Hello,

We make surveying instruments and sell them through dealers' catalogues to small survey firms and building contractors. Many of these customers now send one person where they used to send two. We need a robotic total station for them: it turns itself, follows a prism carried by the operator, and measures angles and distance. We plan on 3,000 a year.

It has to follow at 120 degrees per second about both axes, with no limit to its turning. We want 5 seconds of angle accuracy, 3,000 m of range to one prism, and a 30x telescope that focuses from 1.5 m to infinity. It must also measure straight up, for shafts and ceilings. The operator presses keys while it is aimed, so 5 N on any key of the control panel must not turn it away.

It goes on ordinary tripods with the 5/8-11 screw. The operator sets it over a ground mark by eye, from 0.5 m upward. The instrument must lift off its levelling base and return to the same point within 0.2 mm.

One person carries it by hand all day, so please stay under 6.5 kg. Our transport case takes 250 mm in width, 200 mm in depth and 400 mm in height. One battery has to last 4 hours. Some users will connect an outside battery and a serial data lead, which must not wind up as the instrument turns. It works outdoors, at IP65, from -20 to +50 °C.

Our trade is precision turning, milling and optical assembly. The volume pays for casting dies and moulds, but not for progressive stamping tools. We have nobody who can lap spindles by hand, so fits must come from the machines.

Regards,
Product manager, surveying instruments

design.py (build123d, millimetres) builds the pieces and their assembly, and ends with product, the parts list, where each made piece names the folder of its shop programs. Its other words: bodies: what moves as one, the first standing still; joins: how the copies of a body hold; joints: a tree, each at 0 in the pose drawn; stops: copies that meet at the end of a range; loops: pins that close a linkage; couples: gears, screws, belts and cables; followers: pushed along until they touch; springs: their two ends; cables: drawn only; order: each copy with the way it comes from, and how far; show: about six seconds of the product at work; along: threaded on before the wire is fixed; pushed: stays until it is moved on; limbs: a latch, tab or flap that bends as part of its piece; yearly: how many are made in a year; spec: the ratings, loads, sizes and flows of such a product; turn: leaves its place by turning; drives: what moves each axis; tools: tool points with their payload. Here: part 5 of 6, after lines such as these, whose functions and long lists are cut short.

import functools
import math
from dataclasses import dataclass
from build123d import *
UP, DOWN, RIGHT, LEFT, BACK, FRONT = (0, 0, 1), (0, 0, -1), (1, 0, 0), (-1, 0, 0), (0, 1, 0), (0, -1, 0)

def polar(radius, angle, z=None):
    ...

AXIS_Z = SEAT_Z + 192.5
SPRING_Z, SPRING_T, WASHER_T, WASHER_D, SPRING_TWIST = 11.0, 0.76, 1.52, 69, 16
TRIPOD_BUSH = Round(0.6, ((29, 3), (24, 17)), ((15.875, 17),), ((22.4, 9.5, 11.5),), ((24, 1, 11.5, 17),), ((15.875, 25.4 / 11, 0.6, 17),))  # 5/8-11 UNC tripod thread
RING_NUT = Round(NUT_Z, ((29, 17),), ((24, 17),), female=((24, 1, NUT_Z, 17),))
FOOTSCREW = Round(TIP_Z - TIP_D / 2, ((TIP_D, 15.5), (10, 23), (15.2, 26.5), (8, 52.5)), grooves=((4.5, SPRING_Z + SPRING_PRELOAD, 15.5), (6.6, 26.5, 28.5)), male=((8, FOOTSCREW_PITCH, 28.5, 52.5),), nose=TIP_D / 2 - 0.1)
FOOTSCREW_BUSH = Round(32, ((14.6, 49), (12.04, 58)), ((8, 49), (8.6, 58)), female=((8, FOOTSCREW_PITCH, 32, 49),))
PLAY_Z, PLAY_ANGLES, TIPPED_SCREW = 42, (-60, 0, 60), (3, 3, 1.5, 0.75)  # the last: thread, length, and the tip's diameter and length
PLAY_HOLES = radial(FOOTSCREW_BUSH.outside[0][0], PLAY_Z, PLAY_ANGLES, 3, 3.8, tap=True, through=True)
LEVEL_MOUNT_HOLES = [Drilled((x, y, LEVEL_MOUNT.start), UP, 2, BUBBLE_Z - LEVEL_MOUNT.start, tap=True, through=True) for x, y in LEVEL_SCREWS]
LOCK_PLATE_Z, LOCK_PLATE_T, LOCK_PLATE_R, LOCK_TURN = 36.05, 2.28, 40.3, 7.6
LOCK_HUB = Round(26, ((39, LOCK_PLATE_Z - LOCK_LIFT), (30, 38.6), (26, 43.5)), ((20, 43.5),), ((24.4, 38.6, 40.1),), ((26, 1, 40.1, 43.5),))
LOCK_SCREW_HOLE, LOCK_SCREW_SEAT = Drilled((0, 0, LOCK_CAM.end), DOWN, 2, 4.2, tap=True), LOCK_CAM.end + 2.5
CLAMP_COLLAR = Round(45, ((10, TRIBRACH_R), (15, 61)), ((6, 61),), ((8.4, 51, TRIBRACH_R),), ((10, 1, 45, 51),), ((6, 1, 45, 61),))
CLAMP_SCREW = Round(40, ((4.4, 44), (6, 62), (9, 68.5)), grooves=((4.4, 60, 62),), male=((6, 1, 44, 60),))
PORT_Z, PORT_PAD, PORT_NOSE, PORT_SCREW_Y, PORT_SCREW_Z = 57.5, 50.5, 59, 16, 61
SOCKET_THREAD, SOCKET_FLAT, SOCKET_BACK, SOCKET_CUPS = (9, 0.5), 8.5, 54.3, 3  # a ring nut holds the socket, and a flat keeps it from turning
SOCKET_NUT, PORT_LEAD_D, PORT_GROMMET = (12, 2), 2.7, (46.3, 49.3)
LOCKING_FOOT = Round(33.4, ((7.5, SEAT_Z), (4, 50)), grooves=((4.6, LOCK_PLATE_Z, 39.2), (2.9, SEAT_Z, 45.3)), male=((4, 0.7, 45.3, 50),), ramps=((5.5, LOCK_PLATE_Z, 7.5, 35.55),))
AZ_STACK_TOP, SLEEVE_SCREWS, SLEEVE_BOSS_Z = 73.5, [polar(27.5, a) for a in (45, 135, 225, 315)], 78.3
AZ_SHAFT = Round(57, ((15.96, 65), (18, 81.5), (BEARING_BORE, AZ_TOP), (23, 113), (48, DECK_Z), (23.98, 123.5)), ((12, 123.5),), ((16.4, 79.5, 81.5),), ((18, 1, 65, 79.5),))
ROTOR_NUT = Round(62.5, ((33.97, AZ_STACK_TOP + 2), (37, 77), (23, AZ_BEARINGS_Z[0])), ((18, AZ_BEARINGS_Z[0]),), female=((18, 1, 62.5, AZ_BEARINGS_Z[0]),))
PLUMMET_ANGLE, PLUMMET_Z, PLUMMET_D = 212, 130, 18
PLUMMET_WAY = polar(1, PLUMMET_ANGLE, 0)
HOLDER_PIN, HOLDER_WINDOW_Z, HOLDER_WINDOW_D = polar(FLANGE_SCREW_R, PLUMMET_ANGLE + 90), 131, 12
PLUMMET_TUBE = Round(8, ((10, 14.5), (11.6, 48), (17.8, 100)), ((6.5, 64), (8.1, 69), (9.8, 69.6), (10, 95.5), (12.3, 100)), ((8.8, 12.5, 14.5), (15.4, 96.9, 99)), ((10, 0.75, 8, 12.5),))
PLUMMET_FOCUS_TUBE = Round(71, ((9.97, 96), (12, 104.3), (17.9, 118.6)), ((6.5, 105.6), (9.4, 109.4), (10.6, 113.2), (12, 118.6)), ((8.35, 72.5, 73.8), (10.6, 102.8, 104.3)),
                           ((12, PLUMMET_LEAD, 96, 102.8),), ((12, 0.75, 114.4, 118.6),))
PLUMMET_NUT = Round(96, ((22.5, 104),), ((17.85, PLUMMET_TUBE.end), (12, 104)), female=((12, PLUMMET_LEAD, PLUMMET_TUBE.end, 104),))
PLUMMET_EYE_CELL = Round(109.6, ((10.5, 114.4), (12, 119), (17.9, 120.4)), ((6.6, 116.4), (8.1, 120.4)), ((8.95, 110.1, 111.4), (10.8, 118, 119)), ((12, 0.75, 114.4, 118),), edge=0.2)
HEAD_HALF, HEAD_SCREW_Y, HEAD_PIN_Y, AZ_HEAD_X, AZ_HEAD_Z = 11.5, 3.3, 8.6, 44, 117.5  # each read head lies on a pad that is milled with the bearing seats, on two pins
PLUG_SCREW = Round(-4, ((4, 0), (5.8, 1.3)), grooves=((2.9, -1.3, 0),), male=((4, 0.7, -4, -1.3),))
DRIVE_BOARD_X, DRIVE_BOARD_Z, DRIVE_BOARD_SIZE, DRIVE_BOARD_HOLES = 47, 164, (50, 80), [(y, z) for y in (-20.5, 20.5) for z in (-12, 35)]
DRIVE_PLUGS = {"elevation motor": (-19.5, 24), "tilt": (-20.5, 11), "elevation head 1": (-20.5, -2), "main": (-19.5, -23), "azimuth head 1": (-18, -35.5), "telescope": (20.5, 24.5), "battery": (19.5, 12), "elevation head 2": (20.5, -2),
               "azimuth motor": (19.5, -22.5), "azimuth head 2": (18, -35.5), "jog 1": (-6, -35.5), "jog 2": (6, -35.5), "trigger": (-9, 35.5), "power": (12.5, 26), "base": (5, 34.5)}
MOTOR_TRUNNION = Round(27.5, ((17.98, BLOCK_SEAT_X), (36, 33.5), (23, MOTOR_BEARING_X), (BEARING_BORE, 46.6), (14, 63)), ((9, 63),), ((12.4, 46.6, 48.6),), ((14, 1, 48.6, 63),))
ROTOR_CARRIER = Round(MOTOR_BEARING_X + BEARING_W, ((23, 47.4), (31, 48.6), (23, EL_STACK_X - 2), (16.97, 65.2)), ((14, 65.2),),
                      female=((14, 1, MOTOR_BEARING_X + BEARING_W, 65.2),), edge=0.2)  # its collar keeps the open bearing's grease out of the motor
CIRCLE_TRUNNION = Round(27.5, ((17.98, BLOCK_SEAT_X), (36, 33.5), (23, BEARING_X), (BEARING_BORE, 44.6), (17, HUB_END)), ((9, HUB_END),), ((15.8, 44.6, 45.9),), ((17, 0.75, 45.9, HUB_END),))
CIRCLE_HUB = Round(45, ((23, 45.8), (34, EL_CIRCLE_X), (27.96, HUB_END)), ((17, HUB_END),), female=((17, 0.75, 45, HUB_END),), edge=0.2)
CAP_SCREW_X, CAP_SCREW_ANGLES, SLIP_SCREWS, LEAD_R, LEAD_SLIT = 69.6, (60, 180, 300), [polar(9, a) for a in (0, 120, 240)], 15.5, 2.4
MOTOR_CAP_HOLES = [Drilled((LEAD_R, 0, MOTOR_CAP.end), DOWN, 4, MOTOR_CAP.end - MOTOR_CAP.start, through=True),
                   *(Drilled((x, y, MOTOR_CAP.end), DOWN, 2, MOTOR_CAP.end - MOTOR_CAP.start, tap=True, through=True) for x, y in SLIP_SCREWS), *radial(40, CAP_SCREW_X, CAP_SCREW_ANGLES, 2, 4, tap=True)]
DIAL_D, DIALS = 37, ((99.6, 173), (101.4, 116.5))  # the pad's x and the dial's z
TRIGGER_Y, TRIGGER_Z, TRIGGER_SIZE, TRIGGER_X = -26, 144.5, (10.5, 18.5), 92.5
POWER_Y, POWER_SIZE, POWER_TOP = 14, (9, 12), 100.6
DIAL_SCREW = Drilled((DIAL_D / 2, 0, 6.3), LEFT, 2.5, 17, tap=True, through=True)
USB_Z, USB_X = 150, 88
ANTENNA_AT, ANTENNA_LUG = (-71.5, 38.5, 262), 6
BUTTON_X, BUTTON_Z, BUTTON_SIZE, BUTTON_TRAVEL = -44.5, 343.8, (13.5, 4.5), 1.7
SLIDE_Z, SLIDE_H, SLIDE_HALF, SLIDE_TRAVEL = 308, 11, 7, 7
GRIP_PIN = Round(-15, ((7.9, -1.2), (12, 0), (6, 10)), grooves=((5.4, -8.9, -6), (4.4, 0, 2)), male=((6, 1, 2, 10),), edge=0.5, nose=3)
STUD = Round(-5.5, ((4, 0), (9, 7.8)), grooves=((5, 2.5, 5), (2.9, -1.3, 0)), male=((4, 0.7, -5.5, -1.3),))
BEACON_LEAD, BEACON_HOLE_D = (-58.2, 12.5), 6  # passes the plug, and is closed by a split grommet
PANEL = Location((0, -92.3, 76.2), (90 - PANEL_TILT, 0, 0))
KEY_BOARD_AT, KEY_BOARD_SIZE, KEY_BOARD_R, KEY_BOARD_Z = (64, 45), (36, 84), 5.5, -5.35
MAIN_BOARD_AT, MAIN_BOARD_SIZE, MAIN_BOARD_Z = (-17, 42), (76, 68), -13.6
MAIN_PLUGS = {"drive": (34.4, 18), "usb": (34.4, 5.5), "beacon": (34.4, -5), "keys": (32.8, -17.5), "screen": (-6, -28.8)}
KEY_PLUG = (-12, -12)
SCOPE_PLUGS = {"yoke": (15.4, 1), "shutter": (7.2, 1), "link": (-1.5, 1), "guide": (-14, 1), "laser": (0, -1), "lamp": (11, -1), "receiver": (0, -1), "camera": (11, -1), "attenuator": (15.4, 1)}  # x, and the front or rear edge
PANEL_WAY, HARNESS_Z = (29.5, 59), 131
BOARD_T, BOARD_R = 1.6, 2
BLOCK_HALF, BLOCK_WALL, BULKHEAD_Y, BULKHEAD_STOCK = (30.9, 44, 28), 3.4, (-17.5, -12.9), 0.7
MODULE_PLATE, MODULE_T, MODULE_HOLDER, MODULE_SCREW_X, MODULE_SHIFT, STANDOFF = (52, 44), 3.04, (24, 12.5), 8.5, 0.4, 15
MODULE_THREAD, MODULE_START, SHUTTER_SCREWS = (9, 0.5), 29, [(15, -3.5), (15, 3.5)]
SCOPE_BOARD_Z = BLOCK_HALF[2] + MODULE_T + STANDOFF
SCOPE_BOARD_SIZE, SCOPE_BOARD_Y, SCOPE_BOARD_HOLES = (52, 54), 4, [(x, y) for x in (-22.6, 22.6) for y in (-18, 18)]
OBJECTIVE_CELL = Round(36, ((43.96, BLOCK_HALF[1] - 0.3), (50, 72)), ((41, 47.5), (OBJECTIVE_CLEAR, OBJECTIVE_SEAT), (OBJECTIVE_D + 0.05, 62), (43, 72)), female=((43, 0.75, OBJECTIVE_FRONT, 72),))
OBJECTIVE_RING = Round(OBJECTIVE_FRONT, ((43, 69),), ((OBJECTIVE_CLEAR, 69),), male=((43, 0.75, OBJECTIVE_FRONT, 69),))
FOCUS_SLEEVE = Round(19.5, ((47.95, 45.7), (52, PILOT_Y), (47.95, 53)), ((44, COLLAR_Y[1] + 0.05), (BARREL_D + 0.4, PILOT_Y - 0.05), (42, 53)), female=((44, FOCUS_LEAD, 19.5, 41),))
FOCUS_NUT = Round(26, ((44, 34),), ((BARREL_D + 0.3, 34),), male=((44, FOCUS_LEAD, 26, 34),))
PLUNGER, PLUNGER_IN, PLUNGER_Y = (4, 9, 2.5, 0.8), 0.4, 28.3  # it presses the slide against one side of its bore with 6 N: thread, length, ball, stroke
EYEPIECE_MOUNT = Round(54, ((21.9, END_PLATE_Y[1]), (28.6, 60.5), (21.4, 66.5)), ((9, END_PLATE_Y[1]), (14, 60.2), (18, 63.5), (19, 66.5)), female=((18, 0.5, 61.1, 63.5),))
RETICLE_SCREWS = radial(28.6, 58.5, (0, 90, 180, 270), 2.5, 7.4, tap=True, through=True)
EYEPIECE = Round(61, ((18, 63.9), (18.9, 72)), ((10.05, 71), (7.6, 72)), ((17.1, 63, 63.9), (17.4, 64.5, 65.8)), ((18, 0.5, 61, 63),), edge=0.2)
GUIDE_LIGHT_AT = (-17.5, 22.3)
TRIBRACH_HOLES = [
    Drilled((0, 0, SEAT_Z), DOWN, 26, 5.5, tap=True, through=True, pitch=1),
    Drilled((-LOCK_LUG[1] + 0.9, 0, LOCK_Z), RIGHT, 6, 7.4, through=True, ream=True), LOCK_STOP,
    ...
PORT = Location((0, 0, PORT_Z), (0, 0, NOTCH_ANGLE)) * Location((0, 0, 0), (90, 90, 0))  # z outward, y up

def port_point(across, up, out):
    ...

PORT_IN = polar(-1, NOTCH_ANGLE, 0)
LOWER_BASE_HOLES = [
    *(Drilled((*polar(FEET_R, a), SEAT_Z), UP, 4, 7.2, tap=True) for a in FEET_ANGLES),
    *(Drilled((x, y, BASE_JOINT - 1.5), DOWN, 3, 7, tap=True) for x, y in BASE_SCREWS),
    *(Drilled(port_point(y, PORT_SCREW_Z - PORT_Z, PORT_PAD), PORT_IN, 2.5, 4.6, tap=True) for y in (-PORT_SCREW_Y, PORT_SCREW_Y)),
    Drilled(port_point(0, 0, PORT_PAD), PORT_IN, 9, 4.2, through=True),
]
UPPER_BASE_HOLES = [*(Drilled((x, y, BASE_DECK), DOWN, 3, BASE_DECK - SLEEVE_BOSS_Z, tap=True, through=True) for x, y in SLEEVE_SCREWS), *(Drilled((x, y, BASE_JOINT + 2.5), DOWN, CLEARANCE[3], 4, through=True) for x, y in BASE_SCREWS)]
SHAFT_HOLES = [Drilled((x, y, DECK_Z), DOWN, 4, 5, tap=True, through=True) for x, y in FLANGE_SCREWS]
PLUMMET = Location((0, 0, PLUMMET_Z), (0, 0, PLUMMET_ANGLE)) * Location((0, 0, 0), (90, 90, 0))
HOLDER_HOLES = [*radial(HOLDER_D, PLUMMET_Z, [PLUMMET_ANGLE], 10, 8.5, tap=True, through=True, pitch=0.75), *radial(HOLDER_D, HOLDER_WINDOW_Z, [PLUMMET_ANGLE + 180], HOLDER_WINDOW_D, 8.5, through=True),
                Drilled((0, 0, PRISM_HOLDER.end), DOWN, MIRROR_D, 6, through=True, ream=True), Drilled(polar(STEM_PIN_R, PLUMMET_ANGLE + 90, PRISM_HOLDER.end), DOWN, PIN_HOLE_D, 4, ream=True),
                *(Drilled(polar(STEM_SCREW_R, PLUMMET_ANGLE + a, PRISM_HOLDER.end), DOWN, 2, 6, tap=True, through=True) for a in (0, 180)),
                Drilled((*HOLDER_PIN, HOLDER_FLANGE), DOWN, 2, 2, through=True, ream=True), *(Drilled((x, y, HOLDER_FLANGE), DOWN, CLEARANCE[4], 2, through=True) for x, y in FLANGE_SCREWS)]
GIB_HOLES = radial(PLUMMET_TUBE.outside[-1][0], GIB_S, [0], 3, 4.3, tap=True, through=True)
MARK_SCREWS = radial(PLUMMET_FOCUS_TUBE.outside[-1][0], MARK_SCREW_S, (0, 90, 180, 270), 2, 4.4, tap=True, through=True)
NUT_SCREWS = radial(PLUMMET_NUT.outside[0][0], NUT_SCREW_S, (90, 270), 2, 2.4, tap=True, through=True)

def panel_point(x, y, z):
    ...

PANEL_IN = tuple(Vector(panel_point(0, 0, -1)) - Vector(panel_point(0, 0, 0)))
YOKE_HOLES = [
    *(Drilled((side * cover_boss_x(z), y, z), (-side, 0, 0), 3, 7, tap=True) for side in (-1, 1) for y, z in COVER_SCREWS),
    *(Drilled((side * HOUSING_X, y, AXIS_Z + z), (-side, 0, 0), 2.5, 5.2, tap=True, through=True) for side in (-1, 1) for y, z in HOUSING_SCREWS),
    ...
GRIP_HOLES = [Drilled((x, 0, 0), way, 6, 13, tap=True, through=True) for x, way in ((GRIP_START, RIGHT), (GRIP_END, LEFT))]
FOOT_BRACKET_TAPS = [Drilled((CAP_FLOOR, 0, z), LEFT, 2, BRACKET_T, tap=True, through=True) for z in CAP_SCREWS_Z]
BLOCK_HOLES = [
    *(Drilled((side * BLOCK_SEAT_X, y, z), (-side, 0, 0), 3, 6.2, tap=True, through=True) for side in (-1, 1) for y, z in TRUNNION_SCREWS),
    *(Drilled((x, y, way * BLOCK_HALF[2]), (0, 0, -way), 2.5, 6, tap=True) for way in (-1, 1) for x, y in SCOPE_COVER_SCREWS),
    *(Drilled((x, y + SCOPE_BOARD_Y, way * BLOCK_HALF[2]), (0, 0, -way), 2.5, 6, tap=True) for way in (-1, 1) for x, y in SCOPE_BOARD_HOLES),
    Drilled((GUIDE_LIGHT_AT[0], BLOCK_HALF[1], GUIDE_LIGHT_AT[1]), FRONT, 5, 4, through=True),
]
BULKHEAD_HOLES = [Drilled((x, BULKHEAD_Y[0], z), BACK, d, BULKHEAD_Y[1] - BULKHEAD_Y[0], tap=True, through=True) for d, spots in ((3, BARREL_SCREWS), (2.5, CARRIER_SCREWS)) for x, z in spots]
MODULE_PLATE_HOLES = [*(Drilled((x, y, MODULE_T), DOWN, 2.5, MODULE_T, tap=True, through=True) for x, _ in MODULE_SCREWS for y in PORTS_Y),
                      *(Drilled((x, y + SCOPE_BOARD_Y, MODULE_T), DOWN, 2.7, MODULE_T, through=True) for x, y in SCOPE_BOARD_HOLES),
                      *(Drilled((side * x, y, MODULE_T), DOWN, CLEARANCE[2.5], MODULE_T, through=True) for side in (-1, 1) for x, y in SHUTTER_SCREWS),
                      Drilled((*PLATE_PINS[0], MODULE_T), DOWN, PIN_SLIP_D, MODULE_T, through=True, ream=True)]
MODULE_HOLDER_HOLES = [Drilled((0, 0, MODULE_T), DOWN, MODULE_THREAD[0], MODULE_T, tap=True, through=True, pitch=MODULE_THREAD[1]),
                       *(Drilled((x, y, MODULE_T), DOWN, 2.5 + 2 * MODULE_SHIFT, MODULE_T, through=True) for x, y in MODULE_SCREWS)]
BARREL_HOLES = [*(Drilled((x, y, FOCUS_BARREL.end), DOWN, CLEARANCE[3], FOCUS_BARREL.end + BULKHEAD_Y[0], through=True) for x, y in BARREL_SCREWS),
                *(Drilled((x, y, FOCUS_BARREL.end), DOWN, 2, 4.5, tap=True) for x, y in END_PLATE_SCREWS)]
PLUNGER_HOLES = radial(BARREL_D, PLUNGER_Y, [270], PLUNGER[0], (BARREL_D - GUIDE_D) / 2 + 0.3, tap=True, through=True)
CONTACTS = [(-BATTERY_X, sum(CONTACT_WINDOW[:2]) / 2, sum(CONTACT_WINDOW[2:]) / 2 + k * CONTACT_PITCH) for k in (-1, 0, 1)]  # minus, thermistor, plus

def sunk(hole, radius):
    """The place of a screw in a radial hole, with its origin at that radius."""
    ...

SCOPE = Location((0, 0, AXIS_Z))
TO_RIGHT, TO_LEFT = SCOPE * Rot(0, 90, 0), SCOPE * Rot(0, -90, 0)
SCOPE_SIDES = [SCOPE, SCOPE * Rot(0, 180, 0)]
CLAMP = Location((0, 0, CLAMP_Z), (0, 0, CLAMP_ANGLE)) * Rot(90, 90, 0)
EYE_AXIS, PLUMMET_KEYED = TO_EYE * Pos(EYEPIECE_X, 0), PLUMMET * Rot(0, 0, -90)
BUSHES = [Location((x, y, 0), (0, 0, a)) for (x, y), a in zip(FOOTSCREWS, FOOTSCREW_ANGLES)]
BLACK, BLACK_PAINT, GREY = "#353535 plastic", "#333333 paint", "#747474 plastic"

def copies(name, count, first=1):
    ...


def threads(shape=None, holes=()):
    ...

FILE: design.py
def made(material, finish, shape=None, holes=(), **more):
    return {"material": material, "finish": finish, **({"threads": threads(shape, holes)} if threads(shape, holes) else {}), **more}


def bought(name, material, finish, grams, **more):
    return {"bought": name, "material": material, "finish": finish, "grams": grams, **more}


def thread(male, d, pitch, start, end):
    return {"male": male, "d": d, "pitch": pitch, "from": list(start), "to": list(end)}


def screws(name, *pieces, finish="stainless steel"):
    return {piece: {"bought": name, "finish": finish} for piece in pieces}


DIE_CAST, ALUMINIUM, STAINLESS, BRASS, HARD_STEEL = "aluminium A380", "aluminium 6061-T6", "stainless steel 303", "brass C360", "stainless steel 420"
SHELL, FILLED, SHEET, ANODISED = "ASA", "PA6-GF30", "stainless steel 304", "#303030 anodised"
MADE = {
    "Foot plate": made("zinc", BLACK_PAINT), "Tripod bush": made(STAINLESS, BLACK_PAINT, TRIPOD_BUSH), "Ring nut": made(ALUMINIUM, ANODISED, RING_NUT),
    "Spring plate": made("stainless spring steel 301", BLACK_PAINT, flexible=True), "Spring washer": made("stainless spring steel 301", BLACK_PAINT),
    "Footscrew": made(STAINLESS, "stainless steel", FOOTSCREW), "Footscrew sleeve": made(STAINLESS, "polished stainless steel"), "Footscrew knob": made(FILLED, BLACK),
    "Footscrew bush": made(BRASS, "nickel", FOOTSCREW_BUSH, PLAY_HOLES), "Footscrew cap": made(SHELL, BLACK), "Tribrach body": made(DIE_CAST, BLACK_PAINT, holes=TRIBRACH_HOLES),
    "Lock plate": made(SHEET, "stainless steel"), "Lock hub": made(BRASS, BLACK_PAINT, LOCK_HUB), "Lock cam": made(STAINLESS, "stainless steel", holes=[LOCK_SCREW_HOLE]), "Lock knob": made(FILLED, BLACK),
    "Clamp collar": made(ALUMINIUM, ANODISED, CLAMP_COLLAR), "Clamp screw": made(BRASS, BLACK_PAINT, CLAMP_SCREW),
    "Lower base case": made(DIE_CAST, BLACK_PAINT, holes=LOWER_BASE_HOLES), "Upper base case": made(DIE_CAST, BLACK_PAINT, holes=UPPER_BASE_HOLES), "Locking foot": made(STAINLESS, "stainless steel", LOCKING_FOOT),
    "Port housing": made(FILLED, BLACK), "Port cap": made("rubber EPDM", "black rubber"), "Rotor nut": made(STAINLESS, "stainless steel", ROTOR_NUT),
    "Azimuth sleeve": made(HARD_STEEL, "ground steel"), "Azimuth shaft": made(HARD_STEEL, "ground steel", AZ_SHAFT, SHAFT_HOLES), "Azimuth seal": made("rubber EPDM", "black rubber"),
    "Yoke": made(DIE_CAST, BLACK_PAINT, holes=YOKE_HOLES), "Prism holder": made(ALUMINIUM, ANODISED, holes=HOLDER_HOLES), "Plummet tube": made(ALUMINIUM, ANODISED, PLUMMET_TUBE, GIB_HOLES),
    "Plummet focus tube": made(BRASS, BLACK_PAINT, PLUMMET_FOCUS_TUBE, MARK_SCREWS), "Plummet eye cell": made(ALUMINIUM, ANODISED, PLUMMET_EYE_CELL),
    "Plummet ring": made(SHELL, BLACK), "Plummet eyepiece": made(SHELL, BLACK), "Floor lid": made(ALUMINIUM, ANODISED), "Plug screw": made(STAINLESS, "polished stainless steel", PLUG_SCREW),
    "Telescope block": made(DIE_CAST, BLACK_PAINT, holes=BLOCK_HOLES + BULKHEAD_HOLES), "Motor trunnion": made(STAINLESS, "stainless steel", MOTOR_TRUNNION), "Circle trunnion": made(STAINLESS, "stainless steel", CIRCLE_TRUNNION),
    "Motor housing": made(STAINLESS, BLACK_PAINT), "Circle housing": made(STAINLESS, BLACK_PAINT), "Trunnion seal": made("rubber EPDM", "black rubber"), "Motor cap": made(ALUMINIUM, ANODISED, holes=MOTOR_CAP_HOLES),
    "Circle hub": made(STAINLESS, "stainless steel", CIRCLE_HUB), "Objective cell": made(BRASS, BLACK_PAINT, OBJECTIVE_CELL), "Objective ring": made(ALUMINIUM, ANODISED, OBJECTIVE_RING),
    "Focus barrel": made(ALUMINIUM, ANODISED, holes=BARREL_HOLES + PLUNGER_HOLES), "Focus sleeve": made(BRASS, "brass", FOCUS_SLEEVE), "Focus ring": made(SHELL, BLACK), "Focus slide": made(BRASS, "brass"),
    "Focus nut": made(ALUMINIUM, ANODISED, FOCUS_NUT), "Focus seal": made("rubber EPDM", "black rubber"), "End plate": made(DIE_CAST, BLACK_PAINT), "Eyepiece mount": made(BRASS, BLACK_PAINT, EYEPIECE_MOUNT, RETICLE_SCREWS), "Eyepiece": made(BRASS, BLACK_PAINT, EYEPIECE),
    **{f"{name} board": made("FR4", "green") for name in ("Distance", "Tracker", "Drive", "Main", "Key")},
    **{f"{name} gasket": made("foam", "black rubber") for name in ("Telescope", "Right", "Left", "Panel", "Bezel")},
    **{name: made(SHELL, GREY) for name in ("Telescope cover", "Right cover", "Left cover", "Battery door", "Port door", "Tower cap", "Foot cap")},
    **{name: made(SHELL, BLACK) for name in ("Sight", "Door latch", "Panel case", "Release button")}, "Jog dial": made(SHELL, BLACK, holes=[DIAL_SCREW]), "Bezel": made(SHELL, "#3e3e3e plastic"),
    "Trigger key": made("rubber EPDM", "#e8501e rubber"), "Power key": made("rubber EPDM", "#747474 rubber"), "Key mat": made("silicone", "#6e6e6a rubber"), "Screen tape": made("foam", "black rubber"),
    **{name: made(FILLED, BLACK) for name in ("Tower", "Handle foot")}, "Handle slide": made("stainless steel 17-4 PH", "stainless steel"),
    "Tower bracket": made(SHEET, "stainless steel"), "Foot bracket": made(SHEET, "stainless steel", holes=FOOT_BRACKET_TAPS), "Grip hook": made(SHEET, "stainless steel"),
    "Hook spring": made(SHEET, "stainless steel"), "Slide spring": made(SHEET, "stainless steel"),
    "Handle stud": made(STAINLESS, "stainless steel", STUD), "Grip": made("aluminium 6063-T6", ANODISED, holes=GRIP_HOLES), "Grip pin": made(STAINLESS, "stainless steel", GRIP_PIN),
    "Level mount": made(ALUMINIUM, ANODISED, holes=LEVEL_MOUNT_HOLES), "Clamp knob": made(FILLED, BLACK), "Bearing spacer": made(HARD_STEEL, "ground steel"), "Rotor carrier": made(STAINLESS, "stainless steel", ROTOR_CARRIER),
    "Plummet nut": made(BRASS, "brass", PLUMMET_NUT, NUT_SCREWS), "Plummet mark cell": made(BRASS, "brass"), "Reticle cell": made(BRASS, "brass"), "Eyepiece ring": made(SHELL, BLACK),
    "Module plate": made("aluminium 5052-H32", ANODISED, holes=MODULE_PLATE_HOLES), "Module holder": made("aluminium 5052-H32", ANODISED, holes=MODULE_HOLDER_HOLES),
    "Objective spacer": made(ALUMINIUM, ANODISED), "Prism carrier": made("stainless steel 430", "stainless steel"), "Sender housing": made(FILLED, BLACK), "Mirror stem": made(ALUMINIUM, ANODISED),
    "Screen strap": made(SHEET, "stainless steel"),
}
AZ_MOTOR_NAME = "frameless brushless torque motor 60 x 10, bore 34, 0.45 N m, 1.3 N m peak, 0.217 N m/A, 2.25 ohm"
EL_MOTOR_NAME = "frameless brushless torque motor 40 x 8, bore 17, 0.1 N m, 0.28 N m peak, wound for 7.2 V"
BEARING_NAME, JOG_NAME = "precision angular contact ball bearing 71804 P4, 20 x 32 x 7, for pairing", "sealed rotary encoder 18 mm, 64 pulses, 6 mm D shaft, bush M9 x 0.75"
PLUNGER_NAME = "ball plunger M4 x 9, slot, stainless, acetal ball, 4 to 9 N"
CONTACT_NAME = "battery connector with three spring-loaded pins, 5 A"
AZ_SLIP_NAME, EL_SLIP_NAME = "through-bore slip ring 33 x 13 with torque tab, 8 ways, 2 A", "capsule slip ring 12.5 mm with flange, 6 ways, 2 A"
BOUGHT = {
    **screws("ISO4762 M3x10", "Base screw", "Sleeve screw"), **screws("ISO4762 M3x8", "Trunnion screw", "Cover screw"), **screws("ISO4762 M3x25", "Barrel screw"), **screws("ISO4762 M4x8", "Bracket screw"), **screws("ISO4762 M4x10", "Flange screw"),
    **screws("ISO4762 M2.5x8", "Azimuth head screw", "Elevation head screw", "Housing screw"), **screws("ISO4762 M2.5x8", "Telescope cover screw", finish="black zinc flake"), **screws("ISO4762 M2.5x10", "Bezel screw"),
    **screws("ISO4762 M2.5x6", "Telescope board screw", "Drive board screw", "Tilt sensor screw", "Module screw", "Shutter screw", "Attenuator screw", "Carrier screw"), **screws("ISO4762 M6x20", "Grip screw"), **screws("ISO4762 M2x8", "Level screw", "Stem screw"),
    **screws("ISO7045 M2.5x6", "Port screw", finish="black zinc flake"), **screws("ISO7045 M2x5", "End plate screw", "Foot cap screw", "Motor cap screw", "Slip ring screw"), **screws("ISO7045 M3x6", "Panel case screw"),
    **screws("ISO7045 M2x6", "Lock knob screw", finish="black zinc flake"), **screws("ISO4026 M2.5x6", "Dial screw", "Reticle screw"),
    **screws("ISO4026 M2x3", "Plummet nut screw"), **screws("ISO4026 M2x4", "Plummet mark screw"), **screws("ISO2338 3x8", "Tilt sensor pin", "Head pin"), **screws("ISO2338 4x16", "Focus pin"),
    **screws("ISO7045 M2x4", "Main board screw", "Key board screw", "Strap screw"), **screws("TAPPING 2.2x9.5", "Sender screw"), **screws("TAPPING 2.2x6.5", "Sight screw", finish="black zinc flake"),
    **screws("TAPPING 2.9x8", "Tower screw"), **screws("TAPPING 2.9x9.5", "Tower cap screw", "Foot screw"), **screws("ISO2338 2x24", "Hinge pin"),
    "Panel insert": {"bought": "INSERT M2.5x4"}, "Board insert": {"bought": "INSERT M2x3"}, "Lock friction ring": {"bought": "ORING 4x1"}, "Base ring": {"bought": "ORING 96x1"},
    **{name: bought("hardened dowel pin 2 m6 x 6, steel, ISO 8734", "hardened steel, 60 HRC", "ground steel", 0.15) for name in ("Lock pin", "Stop pin", "Holder pin", "Stem pin", "Plate pin")},
    **{name: bought("nylon sealing washer 3 x 5.7 x 0.5", "PA6", "black plastic", 0.01) for name in ("Base washer", "Cover washer")},
    **{name: {"bought": f"ORING {size}"} for name, size in (("Level ring", "12x1.5"), ("Plummet seal", "8x1"), ("Plummet eye seal", "8.5x1"), ("Objective seal", "40x1.8"), ("Eyepiece seal", "17x1"))},
    **{name: bought("set screw with brass tip M3 x 3, socket 1.5", "stainless steel", "stainless steel", 0.1, threads=[thread(True, 3, 0.5, (0, 0, TIPPED_SCREW[3]), (0, 0, TIPPED_SCREW[1]))]) for name in ("Play screw", "Gib screw")},
    "Focus plunger": bought(PLUNGER_NAME, "stainless steel", "stainless steel", 0.6, threads=[thread(True, 4, 0.7, (0, 0, -PLUNGER[1]), (0, 0, 0))]), "Focus plunger ball": bought(PLUNGER_NAME, "acetal (POM)", "white plastic", 0.01),
    "Standoff": bought("male-female hexagon standoff M2.5 x 15 + 8, 5 across flats, brass", "brass", "brass", 2.8, threads=[thread(True, 2.5, 0.45, (0, 0, -0.7), (0, 0, -8)), thread(False, 2.5, 0.45, (0, 0, STANDOFF), (0, 0, STANDOFF - 6))]),
    "Lock spring": bought("wave spring 41 x 49, 3.6 free, 120 N at 1.7", "stainless spring steel", "stainless steel", 2.7),
    "Bearing spring": bought("wave spring 25 x 31.8 for a 32 bore, 3.8 free, 90 N at 2", "stainless spring steel", "stainless steel", 1),
    "Jog encoder seal": bought("EPDM panel sealing washer 9 x 16 x 0.6", "rubber EPDM", "black rubber", 0.1),
    "Slip ring bush": bought("EPDM bush 2.9 x 5.7 x 3", "rubber EPDM", "black rubber", 0.1), "Slip ring sleeve": bought("silicone tube 5.8 x 9.2, 6 long", "silicone", "black rubber", 0.3),
    **{f"{axis} bearing {part} ring": bought(BEARING_NAME, "bearing steel 100Cr6", "ground steel", 9) for axis in ("Azimuth", "Trunnion") for part in ("inner", "outer")},
    **{f"{axis} motor {part}": bought(name, material, finish, g) for axis, name, grams in (("Azimuth", AZ_MOTOR_NAME, (62, 62, 54)), ("Elevation", EL_MOTOR_NAME, (29.5, 30, 22.4)))
       for (part, material, finish), g in zip((("stator", "laminated silicon steel", "steel"), ("windings", "copper, potted", "copper"), ("rotor", "steel ring with neodymium magnets", "nickel")), grams)},
    "Azimuth slip ring case": bought(AZ_SLIP_NAME, "aluminium", "black", 20), "Azimuth slip ring rotor": bought(AZ_SLIP_NAME, "brass", "gold", 14),
    "Elevation slip ring case": bought(EL_SLIP_NAME, "ABS", "black plastic", 7), "Elevation slip ring rotor": bought(EL_SLIP_NAME, "ABS", "gold", 2),
    "Azimuth encoder circle": bought("absolute encoder circle, chrome on glass, 68 x 42 x 2", "glass", "clear glass", 11),
    "Elevation encoder circle": bought("absolute encoder circle, chrome on glass, 56 x 28 x 1.5", "glass", "clear glass", 7),
    "Azimuth encoder head": bought("absolute optical encoder read head, fork type, 3.3 V", "aluminium", "black", 18),
    "Elevation encoder head": bought("absolute optical encoder read head, reflective, 3.3 V", "aluminium", "black", 7),
    "Tilt sensor": bought("liquid tilt sensor, two axes, 6 minutes, 3.3 V", "aluminium", "black", 45),
    "Circular level": bought("circular level vial 14 mm, 10 minutes", "glass", "clear glass", 2),
    **{name: bought(kind, "glass", finish, grams) for name, kind, finish, grams in (
        ("Plummet window", "optical window 15 x 1.5", "clear glass", 1), ("Plummet mirror", "elliptical front-surface mirror 5.9 x 8.3 x 1, for 45 degrees", "chrome", 0.1), ("Plummet objective", "achromatic doublet 8 mm, f 40 mm", "clear glass", 1),
        ("Plummet reticle", "etched glass reticle 6 x 1.5, concentric circles", "clear glass", 0.3), ("Plummet eye lens", "eyepiece lens 8 mm, f 13 mm", "#27425c plastic", 1),
        ("Objective doublet", "cemented doublet 40 mm, N-FK51A and N-KZFS5, ground to the telescope's prescription, coated", "clear glass", 43),
        ("Objective lens", "biconvex lens 40 mm, N-FK51A, ground to the telescope's prescription, coated", "clear glass", 16),
        ("Focusing lens", "cemented negative doublet 12 mm, f -28.4 mm, N-SF6 and N-LAK9, ground to the telescope's prescription, coated", "clear glass", 1.6),
        ("Erecting prism", "cemented Porro II erecting prism set, 9.6 mm aperture", "clear glass", 6.5), ("Reticle", "etched glass reticle 10 x 1.5", "clear glass", 1),
        ("Eye lens", "cemented eyepiece group 10 mm, f 8 mm", "#27425c plastic", 2), ("Sending prism", "dichroic rhomboid beam combiner 8 mm, cemented", "clear glass", 3),
        ("Beam splitter", "dichroic cube 22 mm with a rhomboid splitter and a 5 mm mirror prism, cemented, blackened outside its apertures", "clear glass", 35),
        ("Sight collimator", "sighting collimator rod 3.6 x 4.4 x 39", "#2d6f9e plastic", 2))},
    **{name: bought(f"{kind}, in a barrel M9 x 0.5", "brass", "nickel", 5, threads=[thread(True, *MODULE_THREAD, (0, 0, MODULE_START), (0, 0, MODULE_START + 8))]) for name, kind in (
        ("Laser module", "laser diode 690 nm 5 mW with monitor diode, without lens"), ("Tracker lamp", "infrared emitter 850 nm 100 mA, without lens"), ("Tracker camera", "infrared CMOS image sensor with 850 nm filter, without lens, 3.3 V"),
        ("Distance receiver", "avalanche photodiode with 690 nm filter, mixer, controlled bias supply (gain 3 to 100) and side port for a reference fibre, 3.3 V"))},
    "Reference shutter": bought("rotary solenoid shutter with mirror blade and fibre port, 3.3 V 0.3 W", "steel", "black", 6, threads=[thread(False, 2.5, 0.45, (x, y, BLOCK_HALF[2]), (x, y, BLOCK_HALF[2] - 4)) for x, y in SHUTTER_SCREWS]),
    "Attenuator": bought("motorised grey wedge, density 0 to 5, with a two-phase stepper 3.3 V 60 ohm", "steel", "black", 6, threads=[thread(False, 2.5, 0.45, (x, y, BLOCK_HALF[2]), (x, y, BLOCK_HALF[2] - 4)) for x, y in SHUTTER_SCREWS]),
    "Guide light": bought("red and green LED 5 mm with lens", "acrylic", "clear", 1),
    "Power and serial socket": bought("circular push-pull panel socket, M9 x 0.5 with a flat and a flange seal, 6 solder cups, 2 A, IP67", "brass", "nickel", 7, threads=[thread(True, *SOCKET_THREAD, (0, 0, SOCKET_BACK), (0, 0, PORT_NOSE - 1))]),
    "Socket nut": bought("slotted ring nut M9 x 0.5, 12 x 2", "brass", "nickel", 0.8, threads=[thread(False, *SOCKET_THREAD, (0, 0, -SOCKET_NUT[1]), (0, 0, 0))]),
    "Jog encoder case": bought(JOG_NAME, "zinc", "steel", 9, threads=[{"male": True, "d": 9, "pitch": 0.75, "from": [0, 0, -2], "to": [0, 0, 3.2]}]), "Jog encoder shaft": bought(JOG_NAME, "stainless steel", "stainless steel", 3),
    "Jog encoder nut": bought("panel nut M9 x 0.75", "brass", "nickel", 0.7, threads=[{"male": False, "d": 9, "pitch": 0.75, "from": [0, 0, 0], "to": [0, 0, 2]}]),
    **{f"{name} grommet": bought(f"split EPDM cable sleeve {size}", "rubber EPDM", "black rubber", 0.2) for name, size in (("Port", "9 x 2.7"), ("Lead", "4 x 1.5"), ("Beacon", "6 x 1.5"), ("Holder", "12 x 5.8"))},
    **{f"{name} switch": bought("sealed tact switch 6 x 10, 1.6 N, with leads", "PA6", "black plastic", 1) for name in ("Trigger", "Power")},
    "Battery": bought("lithium-ion battery pack 7.2 V 6 Ah with protection and thermistor", "ABS", "black plastic", 220), "Battery contacts": bought(CONTACT_NAME, "PA6", "black plastic", 1), "Battery contact pin": bought(CONTACT_NAME, "brass", "gold", 0.1),
    **{f"{name} door seal": bought(f"EPDM sponge cord 1.2 x 2, joined to a ring of {length} mm", "foam", "black rubber", 0.3) for name, length in (("Battery", 220), ("Port", 135))},
    "USB ports": bought("sealed panel socket USB A and mini-B, with lead", "PA6", "black plastic", 12), "Antenna": bought("flexible rod antenna 2.4 GHz, 68 mm, with coaxial lead", "rubber EPDM", "black rubber", 8),

    "Beacon receiver": bought("infrared beacon receiver module with filter window, 3.3 V", "PC", "#2a1414 plastic", 14),
    "Touch screen": bought("4.3 inch TFT display 800 x 480 with touch panel, 3.3 V 1 W", "glass", "#1668b0 plastic", 62),
}

TELESCOPE = ["Telescope block-1", "Motor trunnion-1", "Circle trunnion-1", *copies("Trunnion screw", 8), *copies("Trunnion bearing inner ring", 2), "Elevation motor rotor-1", "Elevation slip ring rotor-1", "Circle hub-1",
             "Rotor carrier-1", "Slip ring sleeve-1", "Objective seal-1", "Reticle cell-1", *copies("Reticle screw", 4), *copies("Module plate", 2), *copies("Module holder", 4), *copies("Module screw", 8),
             *copies("Standoff", 8), *copies("Shutter screw", 2), "Tracker lamp-1",
             "Elevation encoder circle-1", "Beam splitter-1", "Objective cell-1", "Objective lens-1", "Objective spacer-1", "Objective doublet-1", "Objective ring-1", "End plate-1", *copies("End plate screw", 2), "Erecting prism-1",
             "Focus barrel-1", *copies("Barrel screw", 4), "Focus plunger-1", "Focus plunger ball-1", "Prism carrier-1", *copies("Carrier screw", 2), *copies("Plate pin", 4),
             "Sender housing-1", "Sending prism-1", *copies("Sender screw", 2), "Attenuator-1", *copies("Attenuator screw", 2),
             "Eyepiece mount-1", "Reticle-1", "Distance board-1", "Tracker board-1", *copies("Telescope board screw", 8), "Laser module-1", "Reference shutter-1", "Tracker camera-1",
             "Distance receiver-1", "Guide light-1", *copies("Telescope gasket", 2), *copies("Telescope cover", 2), *copies("Telescope cover screw", 8), *copies("Sight", 2), *copies("Sight collimator", 2), *copies("Sight screw", 4)]
YOKE = ["Yoke-1", "Azimuth shaft-1", "Rotor nut-1", "Azimuth motor rotor-1", "Azimuth slip ring rotor-1", *copies("Azimuth bearing inner ring", 2), "Bearing spacer-1", *copies("Flange screw", 4), *copies("Azimuth encoder head", 2), *copies("Azimuth head screw", 4),
        "Prism holder-1", *(f"Plummet {part}-1" for part in ("mirror", "tube", "objective")), "Holder pin-1", "Mirror stem-1", "Stem pin-1", *copies("Stem screw", 2), "Gib screw-1", "Floor lid-1", *copies("Plug screw", 2), "Motor housing-1", "Circle housing-1", *copies("Housing screw", 8),
        *copies("Trunnion seal", 2), *copies("Trunnion bearing outer ring", 2), "Elevation motor stator-1", "Elevation motor windings-1", "Motor cap-1", "Lead grommet-1", "Holder grommet-1", "Elevation slip ring case-1", *copies("Elevation encoder head", 2),
        "Bearing spring-1", *copies("Motor cap screw", 3), *copies("Slip ring screw", 3), "Beacon grommet-1", *copies("Tilt sensor pin", 2), *copies("Head pin", 8), *copies("Jog encoder seal", 2),
        *copies("Elevation head screw", 4), "Drive board-1", *copies("Drive board screw", 4), "Tilt sensor-1", *copies("Tilt sensor screw", 2), "Right gasket-1", "Left gasket-1", "Right cover-1", "Left cover-1",
        *copies("Cover washer", 12), *copies("Cover screw", 12), *copies("Jog encoder case", 2), *copies("Jog encoder nut", 2), "Trigger key-1", "Trigger switch-1", "Power key-1", "Power switch-1",
        "Battery contacts-1", *copies("Battery contact pin", 3), "Battery door seal-1", "Port door seal-1", "USB ports-1", "Antenna-1", *copies("Hinge pin", 2),
        "Panel gasket-1", "Panel case-1", *copies("Panel case screw", 4), *copies("Panel insert", 6), *copies("Board insert", 13), "Bezel gasket-1", "Main board-1", *copies("Main board screw", 4), "Bezel-1", "Screen tape-1", "Touch screen-1", *copies("Screen strap", 2), *copies("Strap screw", 4), "Key mat-1", "Key board-1",
        *copies("Key board screw", 5), *copies("Bezel screw", 6), "Tower bracket-1", *copies("Bracket screw", 2), "Tower-1", *copies("Tower screw", 2), "Hook spring-1", "Beacon receiver-1", "Tower cap-1",
        *copies("Tower cap screw", 2), "Handle stud-1"]
TRIBRACH = ["Tribrach body-1", *copies("Footscrew bush", 3), *copies("Footscrew cap", 3), *copies("Play screw", 9), "Circular level-1", "Level mount-1", "Level ring-1", *copies("Level screw", 3),
            "Stop pin-1", "Lock hub-1", "Lock spring-1", "Clamp collar-1"]
BASE = ["Lower base case-1", "Upper base case-1", *copies("Locking foot", 3), "Base ring-1", *copies("Base washer", 4),
        *copies("Base screw", 4), "Plummet window-1", "Port housing-1", "Power and serial socket-1", "Socket nut-1", "Port grommet-1", "Port cap-1", *copies("Port screw", 2), "Azimuth slip ring case-1", "Azimuth motor stator-1", "Azimuth motor windings-1",
        "Azimuth sleeve-1", *copies("Sleeve screw", 4), *copies("Azimuth bearing outer ring", 2), "Slip ring bush-1", "Azimuth encoder circle-1", "Azimuth seal-1"]
HANDLE = ["Grip-1", "Grip pin-1", "Handle foot-1", "Foot bracket-1", "Grip screw-1", *copies("Foot screw", 2), "Slide spring-1", "Foot cap-1", *copies("Foot cap screw", 2)]


def joined(how, *pairs):
    return [[a if a[-1].isdigit() else a + "-1", b if b[-1].isdigit() else b + "-1", how] for a, b in pairs]


def put(names, way=UP, travel=30, **more):
    names = [names] if isinstance(names, str) else names
    return {"put": [n if n[-1].isdigit() or n[0] == "@" else n + "-1" for n in names], **({} if "path" in more else {"from": list(way), "travel": travel}), **more}


def group(name, first, *steps):
    return {"group": name, "steps": [{"put": put(first)["put"]}, *steps]}


def way_of(place, way=UP):
    return tuple(round(v, 4) for v in (place * Pos(*way)).position - place.position)


def one_by_one(name, places, first=1, travel=20):
    """Screws that each go in along their own axis."""
    return [put(f"{name}-{k}", way_of(place), travel) for k, place in enumerate(places, first)]


def bearing(axis, k):
    return [f"{axis} bearing inner ring-{k}", f"{axis} bearing outer ring-{k}"]


def scope_lid(k, way):
    return put(f"Telescope gasket-{k}", way), put(f"@telescope cover {k}", way, 45), put(copies("Telescope cover screw", 4, 4 * k - 3), way, 40)


PANEL_OUT, PORT_OUT, CLAMP_OUT, PLUMMET_IN = way_of(PANEL), way_of(PORT), way_of(CLAMP), way_of(PLUMMET, DOWN)
ORDER = [
    {"put": ["Foot plate-1"]},
    put("Tripod bush", DOWN),
    group("port", "Port housing", put("Power and serial socket", PORT_OUT), put("Socket nut", PORT_IN)),
    group("lower base", "Lower base case", put("Plummet window"), put(copies("Locking foot", 3), DOWN), put("Port grommet", PORT_OUT), put("@port", PORT_OUT),
          put(copies("Port screw", 2), PORT_OUT), put("Port cap", PORT_OUT), put("Base ring")),
    group("sleeve", "Azimuth sleeve", put(bearing("Azimuth", 1), DOWN), put("Bearing spacer"), put(bearing("Azimuth", 2))),
    group("base", "Upper base case", put(["Azimuth motor stator", "Azimuth motor windings"], DOWN), put("@sleeve"), put(copies("Sleeve screw", 4)), put("Azimuth seal"), put("Azimuth encoder circle"),
          put("Azimuth shaft", UP, 70), put("Rotor nut", DOWN), put("Azimuth motor rotor", DOWN), put(["Azimuth slip ring case", "Azimuth slip ring rotor"], DOWN), put("Slip ring bush", DOWN),
          put("@lower base", DOWN, 40), put(copies("Base washer", 4)), put(copies("Base screw", 4))),
    *(group(f"footscrew {k}", f"Footscrew-{k}", put(f"Footscrew sleeve-{k}"), put(f"Footscrew knob-{k}", DOWN)) for k in (1, 2, 3)),
    group("cam", "Lock cam", put("Lock friction ring", LEFT, 20)), group("clamp", "Clamp screw", put("Clamp knob", CLAMP_OUT)), group("level", "Level mount", put("Circular level")),
    *(group(f"bush {k}", f"Footscrew bush-{k}", *one_by_one("Play screw", [place * sunk(hole, 0) for hole in PLAY_HOLES], 3 * k - 2)) for k, place in enumerate(BUSHES, 1)),
    group("tribrach", "Tribrach body", *(put(f"@bush {k}", DOWN) for k in (1, 2, 3)), put(copies("Footscrew cap", 3)), put("Level ring"), put("@level"), put(copies("Level screw", 3), DOWN),
          put("@cam", path=[[19, 0, 0], [0, 0, -25]]), put("Stop pin", LEFT), put("Lock knob", LEFT),
          put("Lock knob screw", LEFT), put("@base", UP, 40), put("Lock spring", DOWN), put("Lock plate", DOWN, turn={"at": [0, 0, 0], "axis": list(UP), "angle": -LOCK_TURN}), put("Lock pin", path=[[3, 0, 0], [0, 0, -20]]), put("Lock hub", DOWN),
          put("Clamp collar", CLAMP_OUT), put("@clamp", CLAMP_OUT, 40), *(put(f"@footscrew {k}", DOWN, 35) for k in (1, 2, 3)), put("Spring washer", DOWN),
          put("Spring plate", DOWN, turn={"at": [0, 0, 0], "axis": list(UP), "angle": SPRING_TWIST})),
    put("@tribrach"),
    put("Ring nut", path=[[0, 0, 6], [*polar(110, 60), 0]]),
    group("mirror", "Mirror stem", put("Plummet mirror", DOWN)),
    group("plummet prism", "Prism holder", put("Stem pin"), put("@mirror"), put(copies("Stem screw", 2)), put("Holder grommet", PLUMMET_IN)),
    put("Yoke", UP, 50), put("Holder pin", UP, 45), put("@plummet prism", UP, 45), put(copies("Flange screw", 4), UP, 50),
    *(step for k, way in ((1, RIGHT), (2, LEFT)) for step in (put(copies("Head pin", 2, 2 * k - 1), way), put(f"Azimuth encoder head-{k}", way, 50), put(copies("Azimuth head screw", 2, 2 * k - 1), way))),
    put("Floor lid"), put(copies("Plug screw", 2), FRONT),
    group("objective", "Objective cell", *(put(f"Objective {part}", BACK) for part in ("lens", "spacer", "doublet", "seal", "ring"))),
    group("slide", "Focus slide", put("Focusing lens", BACK)),
    group("focus", "Focus barrel", put("@slide", BACK), put(["Focus plunger", "Focus plunger ball"], DOWN), put("Focus nut", BACK), put("Focus pin")),
    group("focus sleeve", "Focus sleeve", put("Focus ring", FRONT), put("Focus seal-1", BACK), put("Focus seal-2", FRONT)), group("reticle", "Reticle cell", put("Reticle", FRONT)),
    group("prisms", "Prism carrier", put("Beam splitter", BACK)), group("sender", "Sender housing", put("Sending prism")),
    group("eyepiece", "Eyepiece", put("Eye lens", BACK), put("Eyepiece seal", FRONT), put("Eyepiece ring", FRONT)),
    group("eye end", "End plate", put("Eyepiece mount", FRONT), put("@reticle", FRONT), *one_by_one("Reticle screw", [EYE_AXIS * sunk(hole, 0) for hole in RETICLE_SCREWS]), put("@eyepiece", FRONT), put("Erecting prism", BACK)),
    group("modules 1", "Module plate-1", put("Reference shutter", DOWN), put(copies("Shutter screw", 2)), put("@sender", path=[[-10, 0, 0], [0, 0, -30]]), put(copies("Sender screw", 2)),
          put(copies("Module holder", 2)), put(copies("Module screw", 4)), put(["Laser module", "Tracker lamp"])),
    group("modules 2", "Module plate-2", put("Attenuator"), put(copies("Attenuator screw", 2), DOWN), put(copies("Module holder", 2, 3), DOWN), put(copies("Module screw", 4, 5), DOWN), put(["Distance receiver", "Tracker camera"], DOWN)),
    *(group(f"telescope cover {k}", f"Telescope cover-{k}", put(f"Sight collimator-{k}", way), put(f"Sight-{k}", way), put(copies("Sight screw", 2, 2 * k - 1), way)) for k, way in ((1, UP), (2, DOWN))),
    group("telescope", "Telescope block", put(copies("Plate pin", 2)), put(copies("Plate pin", 2, 3), DOWN), put("@prisms", path=[[0, 3, 0], [0, 0, 60]]), put(copies("Carrier screw", 2), BACK, 65),
          put("@objective", BACK), put("Guide light", BACK), put("@focus", FRONT, 40), put(copies("Barrel screw", 4), FRONT, 45), put("@focus sleeve", FRONT, 40), put("@eye end", FRONT), put(copies("End plate screw", 2), FRONT),
          *(step for k, board, way in ((1, "Distance", UP), (2, "Tracker", DOWN)) for step in (
              put(f"@modules {k}", way), put(copies("Standoff", 4, 4 * k - 3), way), put(f"{board} board", way), put(copies("Telescope board screw", 4, 4 * k - 3), way))), *scope_lid(2, DOWN)),
    put("Beacon grommet"), put("Tower bracket"), put(copies("Bracket screw", 2)), put("Handle stud"),
    group("tower", "Tower", put("Beacon receiver", LEFT), put("Grip hook", path=[[-2.3, 0, 0], [0, 2.6, 0], [-30, 0, 0]]), put("Release button", FRONT), put("Hook spring", LEFT)),
    put("@tower", path=[[32, 0, 0], [0, 0, 30]]), put(copies("Tower screw", 2), LEFT), put("Tower cap", LEFT), put(copies("Tower cap screw", 2), LEFT, 40),
    put("@telescope", UP, 150),
    group("motor housing", "Motor housing", put("Trunnion seal-1", LEFT)), group("circle housing", "Circle housing", put("Trunnion seal-2", RIGHT)),
    *(step for k, side, way in ((1, "Motor", RIGHT), (2, "Circle", LEFT)) for step in (
        put(f"{side} trunnion", way, 45), put(copies("Trunnion screw", 4, 4 * k - 3), way, 45), put(f"@{side.lower()} housing", way, 45), put(copies("Housing screw", 4, 4 * k - 3), way, 45),
        *[put("Bearing spring", way, 45)] * (k == 1), put(bearing("Trunnion", k), way, 40))),
    group("rotor", "Rotor carrier", put("Elevation motor rotor", RIGHT)), put("@rotor", RIGHT), put(["Elevation motor stator", "Elevation motor windings"], RIGHT), put("Slip ring sleeve", RIGHT),
    put("Motor cap", RIGHT), *one_by_one("Motor cap screw", [TO_RIGHT * sunk(hole, 0) for hole in MOTOR_CAP_HOLES[-3:]], travel=10), put("Lead grommet", RIGHT),
    put(["Elevation slip ring case", "Elevation slip ring rotor"], RIGHT), put(copies("Slip ring screw", 3), RIGHT), *scope_lid(1, UP),  # the slip ring's lead is plugged in before this cover shuts
    put(copies("Head pin", 4, 5), LEFT), put(copies("Elevation encoder head", 2), LEFT), put(copies("Elevation head screw", 4), LEFT), put("Circle hub", LEFT), put("Elevation encoder circle", LEFT),
    put(copies("Tilt sensor pin", 2), LEFT), put("Tilt sensor", LEFT), put(copies("Tilt sensor screw", 2), LEFT), put("Drive board", RIGHT), put(copies("Drive board screw", 4), RIGHT),
    # The left cover goes on while the drive board and the main board are still open for its leads.
    group("left cover", "Left cover", put(["Battery contacts", *copies("Battery contact pin", 3)], RIGHT), put(["Battery door seal", "Port door seal"], LEFT), put("USB ports", LEFT), put("Antenna")),
    put("Left gasket", LEFT), put("@left cover", LEFT, 40), put(copies("Cover washer", 6, 7), LEFT, 45), put(copies("Cover screw", 6, 7), LEFT, 45),
    put("Panel gasket", PANEL_OUT), group("panel case", "Panel case", put(copies("Panel insert", 6) + copies("Board insert", 4), PANEL_OUT)), put("@panel case", PANEL_OUT), put(copies("Panel case screw", 4), PANEL_OUT),
    put("Main board", PANEL_OUT), put(copies("Main board screw", 4), PANEL_OUT), put("Bezel gasket", PANEL_OUT),
    group("bezel", "Bezel", put(copies("Board insert", 9, 5), PANEL_IN), put("Screen tape", PANEL_IN), put("Touch screen", PANEL_IN), put(copies("Screen strap", 2), PANEL_IN), put(copies("Strap screw", 4), PANEL_IN),
          put("Key mat", PANEL_IN), put("Key board", PANEL_IN), put(copies("Key board screw", 5), PANEL_IN)), put("@bezel", PANEL_OUT), put(copies("Bezel screw", 6), PANEL_OUT),
    group("right cover", "Right cover", put(copies("Jog encoder seal", 2), LEFT, 45), *(put([f"Jog encoder case-{k}", f"Jog encoder shaft-{k}"], LEFT, 45) for k in (1, 2)), put(copies("Jog encoder nut", 2), RIGHT),
          *(step for k in (1, 2) for step in (put(f"Jog dial-{k}", RIGHT), put(f"Dial screw-{k}", DOWN, 18))), put(["Trigger switch", "Power switch"], LEFT), put(["Trigger key", "Power key"], RIGHT)),
    put("Right gasket", RIGHT), put("@right cover", RIGHT, 40), put(copies("Cover washer", 6), RIGHT, 45), put(copies("Cover screw", 6), RIGHT, 45),
    put("Battery", LEFT, 45), put("Battery door", LEFT), put("Port door", LEFT), put(copies("Hinge pin", 2), UP, 26), put(copies("Door latch", 2), path=[[-1, -3, 0], [-20, -20, 0]]),
    group("plummet", "Plummet tube", put("Plummet objective", PLUMMET_WAY, 45)), put("@plummet", PLUMMET_WAY, 90),
    group("mark", "Plummet mark cell", put("Plummet reticle", PLUMMET_WAY)),
    group("plummet mark", "Plummet focus tube", put("@mark", PLUMMET_WAY), *one_by_one("Plummet mark screw", [PLUMMET_KEYED * sunk(hole, 0) for hole in MARK_SCREWS]), put("Plummet nut", PLUMMET_IN, 40), put("Plummet seal", PLUMMET_IN)),
    put("@plummet mark", PLUMMET_WAY, 40), put("Gib screw", DOWN, 8), *one_by_one("Plummet nut screw", [PLUMMET_KEYED * sunk(hole, 0) for hole in NUT_SCREWS], travel=4), put("Plummet ring", PLUMMET_WAY),
    group("plummet eyepiece", "Plummet eye cell", put("Plummet eye seal", PLUMMET_IN), put("Plummet eye lens", PLUMMET_WAY), put("Plummet eyepiece", PLUMMET_WAY)), put("@plummet eyepiece", PLUMMET_WAY),
    group("grip", "Grip", put("Grip pin", LEFT)), put("@grip", RIGHT, 20, aside={"Grip hook-1": [0, BUTTON_TRAVEL, 0], "Release button-1": [0, BUTTON_TRAVEL, 0]}),
    put("Handle foot", RIGHT, 40), put("Handle slide", path=[[0, SLIDE_TRAVEL, 0], [40, 0, 0]]), put("Slide spring", RIGHT), put("Foot bracket", RIGHT),
    put(copies("Foot screw", 2), RIGHT), put("Grip screw", RIGHT), put("Foot cap", RIGHT), put(copies("Foot cap screw", 2), RIGHT, 40),
]


def cable(d, body, *points, place=Location(), finish="black rubber", **more):
    """A lead through the points; at each it heads from the one before to the one after."""
    spots = [(place * Pos(*p)).position for p in points]
    ways = [((b - p).normalized() if b != p else Vector()) + ((p - a).normalized() if a != p else Vector()) for a, p, b in zip(spots[:1] + spots, spots, spots[1:] + spots[-1:])]
    return {"d": d, "finish": finish, **more, "through": [[body, [round(v, 2) for v in p], [round(v, 3) for v in w.normalized()]] for p, w in zip(spots, ways)]}


def to_drive(plug, lane, height, pin=0):
    """Round the drive board's edge, in the lane at y and height z, and down into a plug."""
    y, z = DRIVE_PLUGS[plug][0], DRIVE_BOARD_Z + DRIVE_PLUGS[plug][1]
    return (40, lane, height), (52, lane, height), *into_drive(plug, (62, (lane + y) / 2, (height + z) / 2 + pin), pin=pin)


def into_drive(plug, *before, pin=0):
    y, z = DRIVE_PLUGS[plug][0], DRIVE_BOARD_Z + DRIVE_PLUGS[plug][1] + pin
    return *before, (56, y, z), (DRIVE_BOARD_X + BOARD_T + 0.5, y, z)


def to_main(plug, shift):
    """From the tunnel through the yoke's front wall and the panel case to the main board's edge."""
    x, y = MAIN_BOARD_AT[0] + MAIN_PLUGS[plug][0], MAIN_BOARD_AT[1] + MAIN_PLUGS[plug][1]
    u, v = PANEL_WAY[0] + shift[0], PANEL_WAY[1] + shift[1]
    return ((u, -33, HARNESS_Z + shift[1]), (u, -43, HARNESS_Z + shift[1]), panel_point(u, v, -17.5), panel_point(u - 0.5, (v + y) / 2, -11.5), panel_point(x + 6, y, -10.5), panel_point(x, y, -10.5))


def up_the_shaft(turn):
    a = PLUMMET_ANGLE + 180
    return polar(4.9, a + turn, AZ_SHAFT.start - 0.2), polar(4.9, a + turn, 124), polar(8.5, a + turn / 2, HOLDER_WINDOW_Z - 0.8), polar(17, a + turn / 3.5, HOLDER_WINDOW_Z)


def round_the_edge(plug):
    """From under a telescope board, round its edge and into a plug."""
    x, edge = SCOPE_PLUGS[plug]
    y, z = SCOPE_BOARD_Y + edge * SCOPE_BOARD_SIZE[1] / 2, SCOPE_BOARD_Z + BOARD_T + 1.5
    return (x, y + edge * 3.5, z - 9), (x, y + edge * 7.5, z - 4.5), (x, y + edge * 3.5, z), (x, y - edge, z)


# Supply rails, and what hangs on them:
#   battery 7.2 V (6 to 8.4), 3 A peak, or an outside 7.2 V battery at the base's socket through the azimuth slip ring and a 2 A fuse: both enter the drive board through diodes and a 3 A fuse.
#   The controller measures both; it lets the two bridges draw 2 A between them, and on the outside supply 1.3 A.
#   VSYS, 3 A, behind a switch that the power key closes and the controller holds: the two three-phase bridges (1.9 A to the azimuth motor, 1.3 A to the elevation motor), the main board (1 A fuse), and the telescope through the elevation slip ring (0.75 A fuse)
#   3.3 V on the drive board, 0.3 A: controller, four read heads, tilt sensor, two jog encoders, trigger switch
#   3.3 V on the main board, 1.5 A: processor with radio, touch screen, key board with its lights, beacon receiver
#   5 V on the main board, 0.2 A: a memory stick in the USB A port
#   3.3 V on the distance board, 0.6 A: laser, tracker lamp, shutter, guide light, and the tracker board with camera, receiver and the attenuator's stepper (two bridges, 55 mA each)
#   no stop button, brake or fan: pushed by hand, an axis gives way at its current limit and returns to its aim; the bridges go to standby after 5 s at that limit, on a fault, or under 6 V, on the outside supply under 6.6 V
CABLES = [
    cable(PORT_LEAD_D, "base", port_point(0, 0, SOCKET_BACK - SOCKET_CUPS), port_point(0, 0, 40), port_point(0, -1, 16.5)),
    cable(1.5, "base", polar(26, 90, AZ_STACK_TOP - 14), polar(24, 90, 54.5), polar(16.5, 90, 52)),
    cable(1.4, "base", (6.9, 0, 64), (12, 1, 62.5), (20, 2, 58.5), (20.5, 3, 54.5), (19, 3.5, 53.2), place=PORT),  # tether of the port cap
    cable(1.5, "yoke", *up_the_shaft(-14), (28, 22, 132), *to_drive("azimuth motor", 29, 134)),
    cable(2, "yoke", *up_the_shaft(14), (24, 25, 135), (40, 31.5, 139), (52, 31.5, 142), (64, 24, 165), *into_drive("base", (63, 10, 192))),
    cable(1.2, "yoke", (48, -4, 106), (53, -5, 106), *into_drive("azimuth head 1", (61, -12, 117))),
    cable(1.2, "yoke", (-48, 4, 106), (-53, 5, 106), (-56, 18, 118), (-44, 33, 127), (0, 33, 127), *to_drive("azimuth head 2", 30, 127)),
    cable(1.2, "yoke", (-47, -HEAD_HALF, 203), (-47, -15.5, 202), (-47, -23, 186), (-47, -29, 156), (-34, -30, 145), (0, -30, 145), *to_drive("elevation head 1", -30, 146)),
    cable(1.2, "yoke", (-47, HEAD_HALF, 267), (-47, 15, 266.4), (-48.5, 24.5, 259), (-53, 27, 240), (-53, 23.9, 205), (-53, 23.9, 190), (-48, 29, 160), (-34, 30, 148), (0, 30, 148), *to_drive("elevation head 2", 29, 148)),
    cable(1.2, "yoke", (-55, -9, 182), (-55, -15, 181), (-53, -30, 165), (-38, -33, 149), (0, -33, 149), *to_drive("tilt", -32.5, 150)),
    *(cable(1.1, "yoke", (x + 4.2, y, z), (x + 7.5, y + 1, z - 0.5), (-43 + 1.3 * k, 22, 194), (-44 + 1.3 * k, 24, 186), (-46, 26 + 1.2 * k, 165), (-36, 33, 143 + 1.2 * k), (0, 33, 143 + 1.2 * k),
            *to_drive("battery", 33, 145 + 1.2 * k, 2.5 * k), finish=colour) for k, (x, y, z), colour in zip((-1, 0, 1), CONTACTS, ("black rubber", "white rubber", "red rubber"))),
    cable(1.5, "yoke", (65.6, 0, AXIS_Z - LEAD_R), (76, 0, AXIS_Z - LEAD_R), (81, -7, 207), *into_drive("elevation motor", (66, -18, 189))),
    cable(1.5, "yoke", (85, 0, AXIS_Z), (86.5, 0, AXIS_Z), (90.5, 4, 226), (82, 14, 202), *into_drive("telescope", (66, 20, 189))),
    *(cable(1.2, "yoke", (x - 11.6, 0, z), (x - 17, 0, z), *into_drive(f"jog {k}", (68, DRIVE_PLUGS[f"jog {k}"][0], (z + 3 * 128.5) / 4))) for k, (x, z) in zip((1, 2), DIALS)),
    cable(1, "yoke", (TRIGGER_X - 6, TRIGGER_Y, TRIGGER_Z), (81, TRIGGER_Y, TRIGGER_Z + 1), (72, -16, 175), *into_drive("trigger", (63, -10, 197))),
    cable(1, "yoke", (TRIGGER_X - 6, POWER_Y, TRIGGER_Z), (81, POWER_Y, TRIGGER_Z + 1), (72, 14, 170), *into_drive("power", (63, 13, 187))),
    cable(2, "yoke", *into_drive("main")[::-1], (62, -25, 139), (53, -29.5, 135), (40, -27, 133), *to_main("drive", (2.5, 2))),
    cable(2, "yoke", (-USB_X + 16, 0, USB_Z), (-62, -2, USB_Z - 1), (-40, -14, 143), (-10, -24, 138), (18, -24, 133), *to_main("usb", (-2.5, 2))),
    cable(1.5, "yoke", (-56, 24.5, 305), (-57.5, 20, 302), (*BEACON_LEAD, 290), (*BEACON_LEAD, 281), (*BEACON_LEAD, 274), (-57.5, 13.2, 269), (-55.5, 18, 267.3), (-55, 24.5, 264.5), (-56, 26, 250), (-57, 23.9, 205), (-57, 23.9, 190), (-60, 20, 165), (-40, 0, 146), (0, -19, 143), (24, -23, 131), *to_main("beacon", (2, -2.5))),
    cable(1.2, "yoke", (ANTENNA_AT[0], ANTENNA_AT[1] - 2.5, ANTENNA_AT[2] - ANTENNA_LUG / 2), (ANTENNA_AT[0], 28.5, ANTENNA_AT[2] - ANTENNA_LUG / 2), (-71, 24.5, 253), (-69, 24.5, 225), (-68, 23.7, 203), (-68, 23.7, 190), (-67, 22, 175), (-60, 10, 150), (-38, -10, 141.5), (-8, -28, 132), (18, -27, 129), *to_main("beacon", (-2, -2.5))[:3],
          panel_point(24, 57, -9.8), panel_point(17, 59, -9), panel_point(8, 60, -7.6), panel_point(-25, 60, -7.6), panel_point(-36, 60, -8.6)),
    cable(0.3, "yoke", (KEY_BOARD_AT[0] + KEY_PLUG[0], KEY_BOARD_AT[1] + KEY_PLUG[1], KEY_BOARD_Z - 1), (44, 32, -8), (28, 25, -10.5), (MAIN_BOARD_AT[0] + MAIN_PLUGS["keys"][0], MAIN_BOARD_AT[1] + MAIN_PLUGS["keys"][1], -10.5), place=PANEL, finish="copper", cores=6),
    cable(0.3, "yoke", (-23, 8, -6.6), (-23, 5.5, -8.8), (-23, 8, -11), (-23, 14, -11), place=PANEL, finish="copper", cores=16),
    cable(1.5, "telescope", (57, 0, 0), (25, 0, 0), (19, 6, 2), (16.5, 20, 9), (17, 30, 22), *round_the_edge("yoke"), place=SCOPE),
    cable(1.2, "telescope", *round_the_edge("link")[::-1], (-9, 31, 27), (-20, 31, 10), (-20, 31, -10), (-9, 31, -27), *((x, y, -z) for x, y, z in round_the_edge("link")), place=SCOPE),
    cable(1, "telescope", (GUIDE_LIGHT_AT[0], BLOCK_HALF[1] - 6, GUIDE_LIGHT_AT[1]), (GUIDE_LIGHT_AT[0], 34, GUIDE_LIGHT_AT[1]), (-16, 30.5, 30), *round_the_edge("guide"), place=SCOPE),
    cable(1, "telescope", (12, 6, 24), (12, 12, 24), (10, 26, 25), (9, 31, 32), *round_the_edge("shutter"), place=SCOPE),
    cable(1.2, "telescope", (14, 6, 23), (14, 12, 23), (15.4, 27, 24), (15.4, 33, 30), *round_the_edge("attenuator"), place=SCOPE_SIDES[1]),
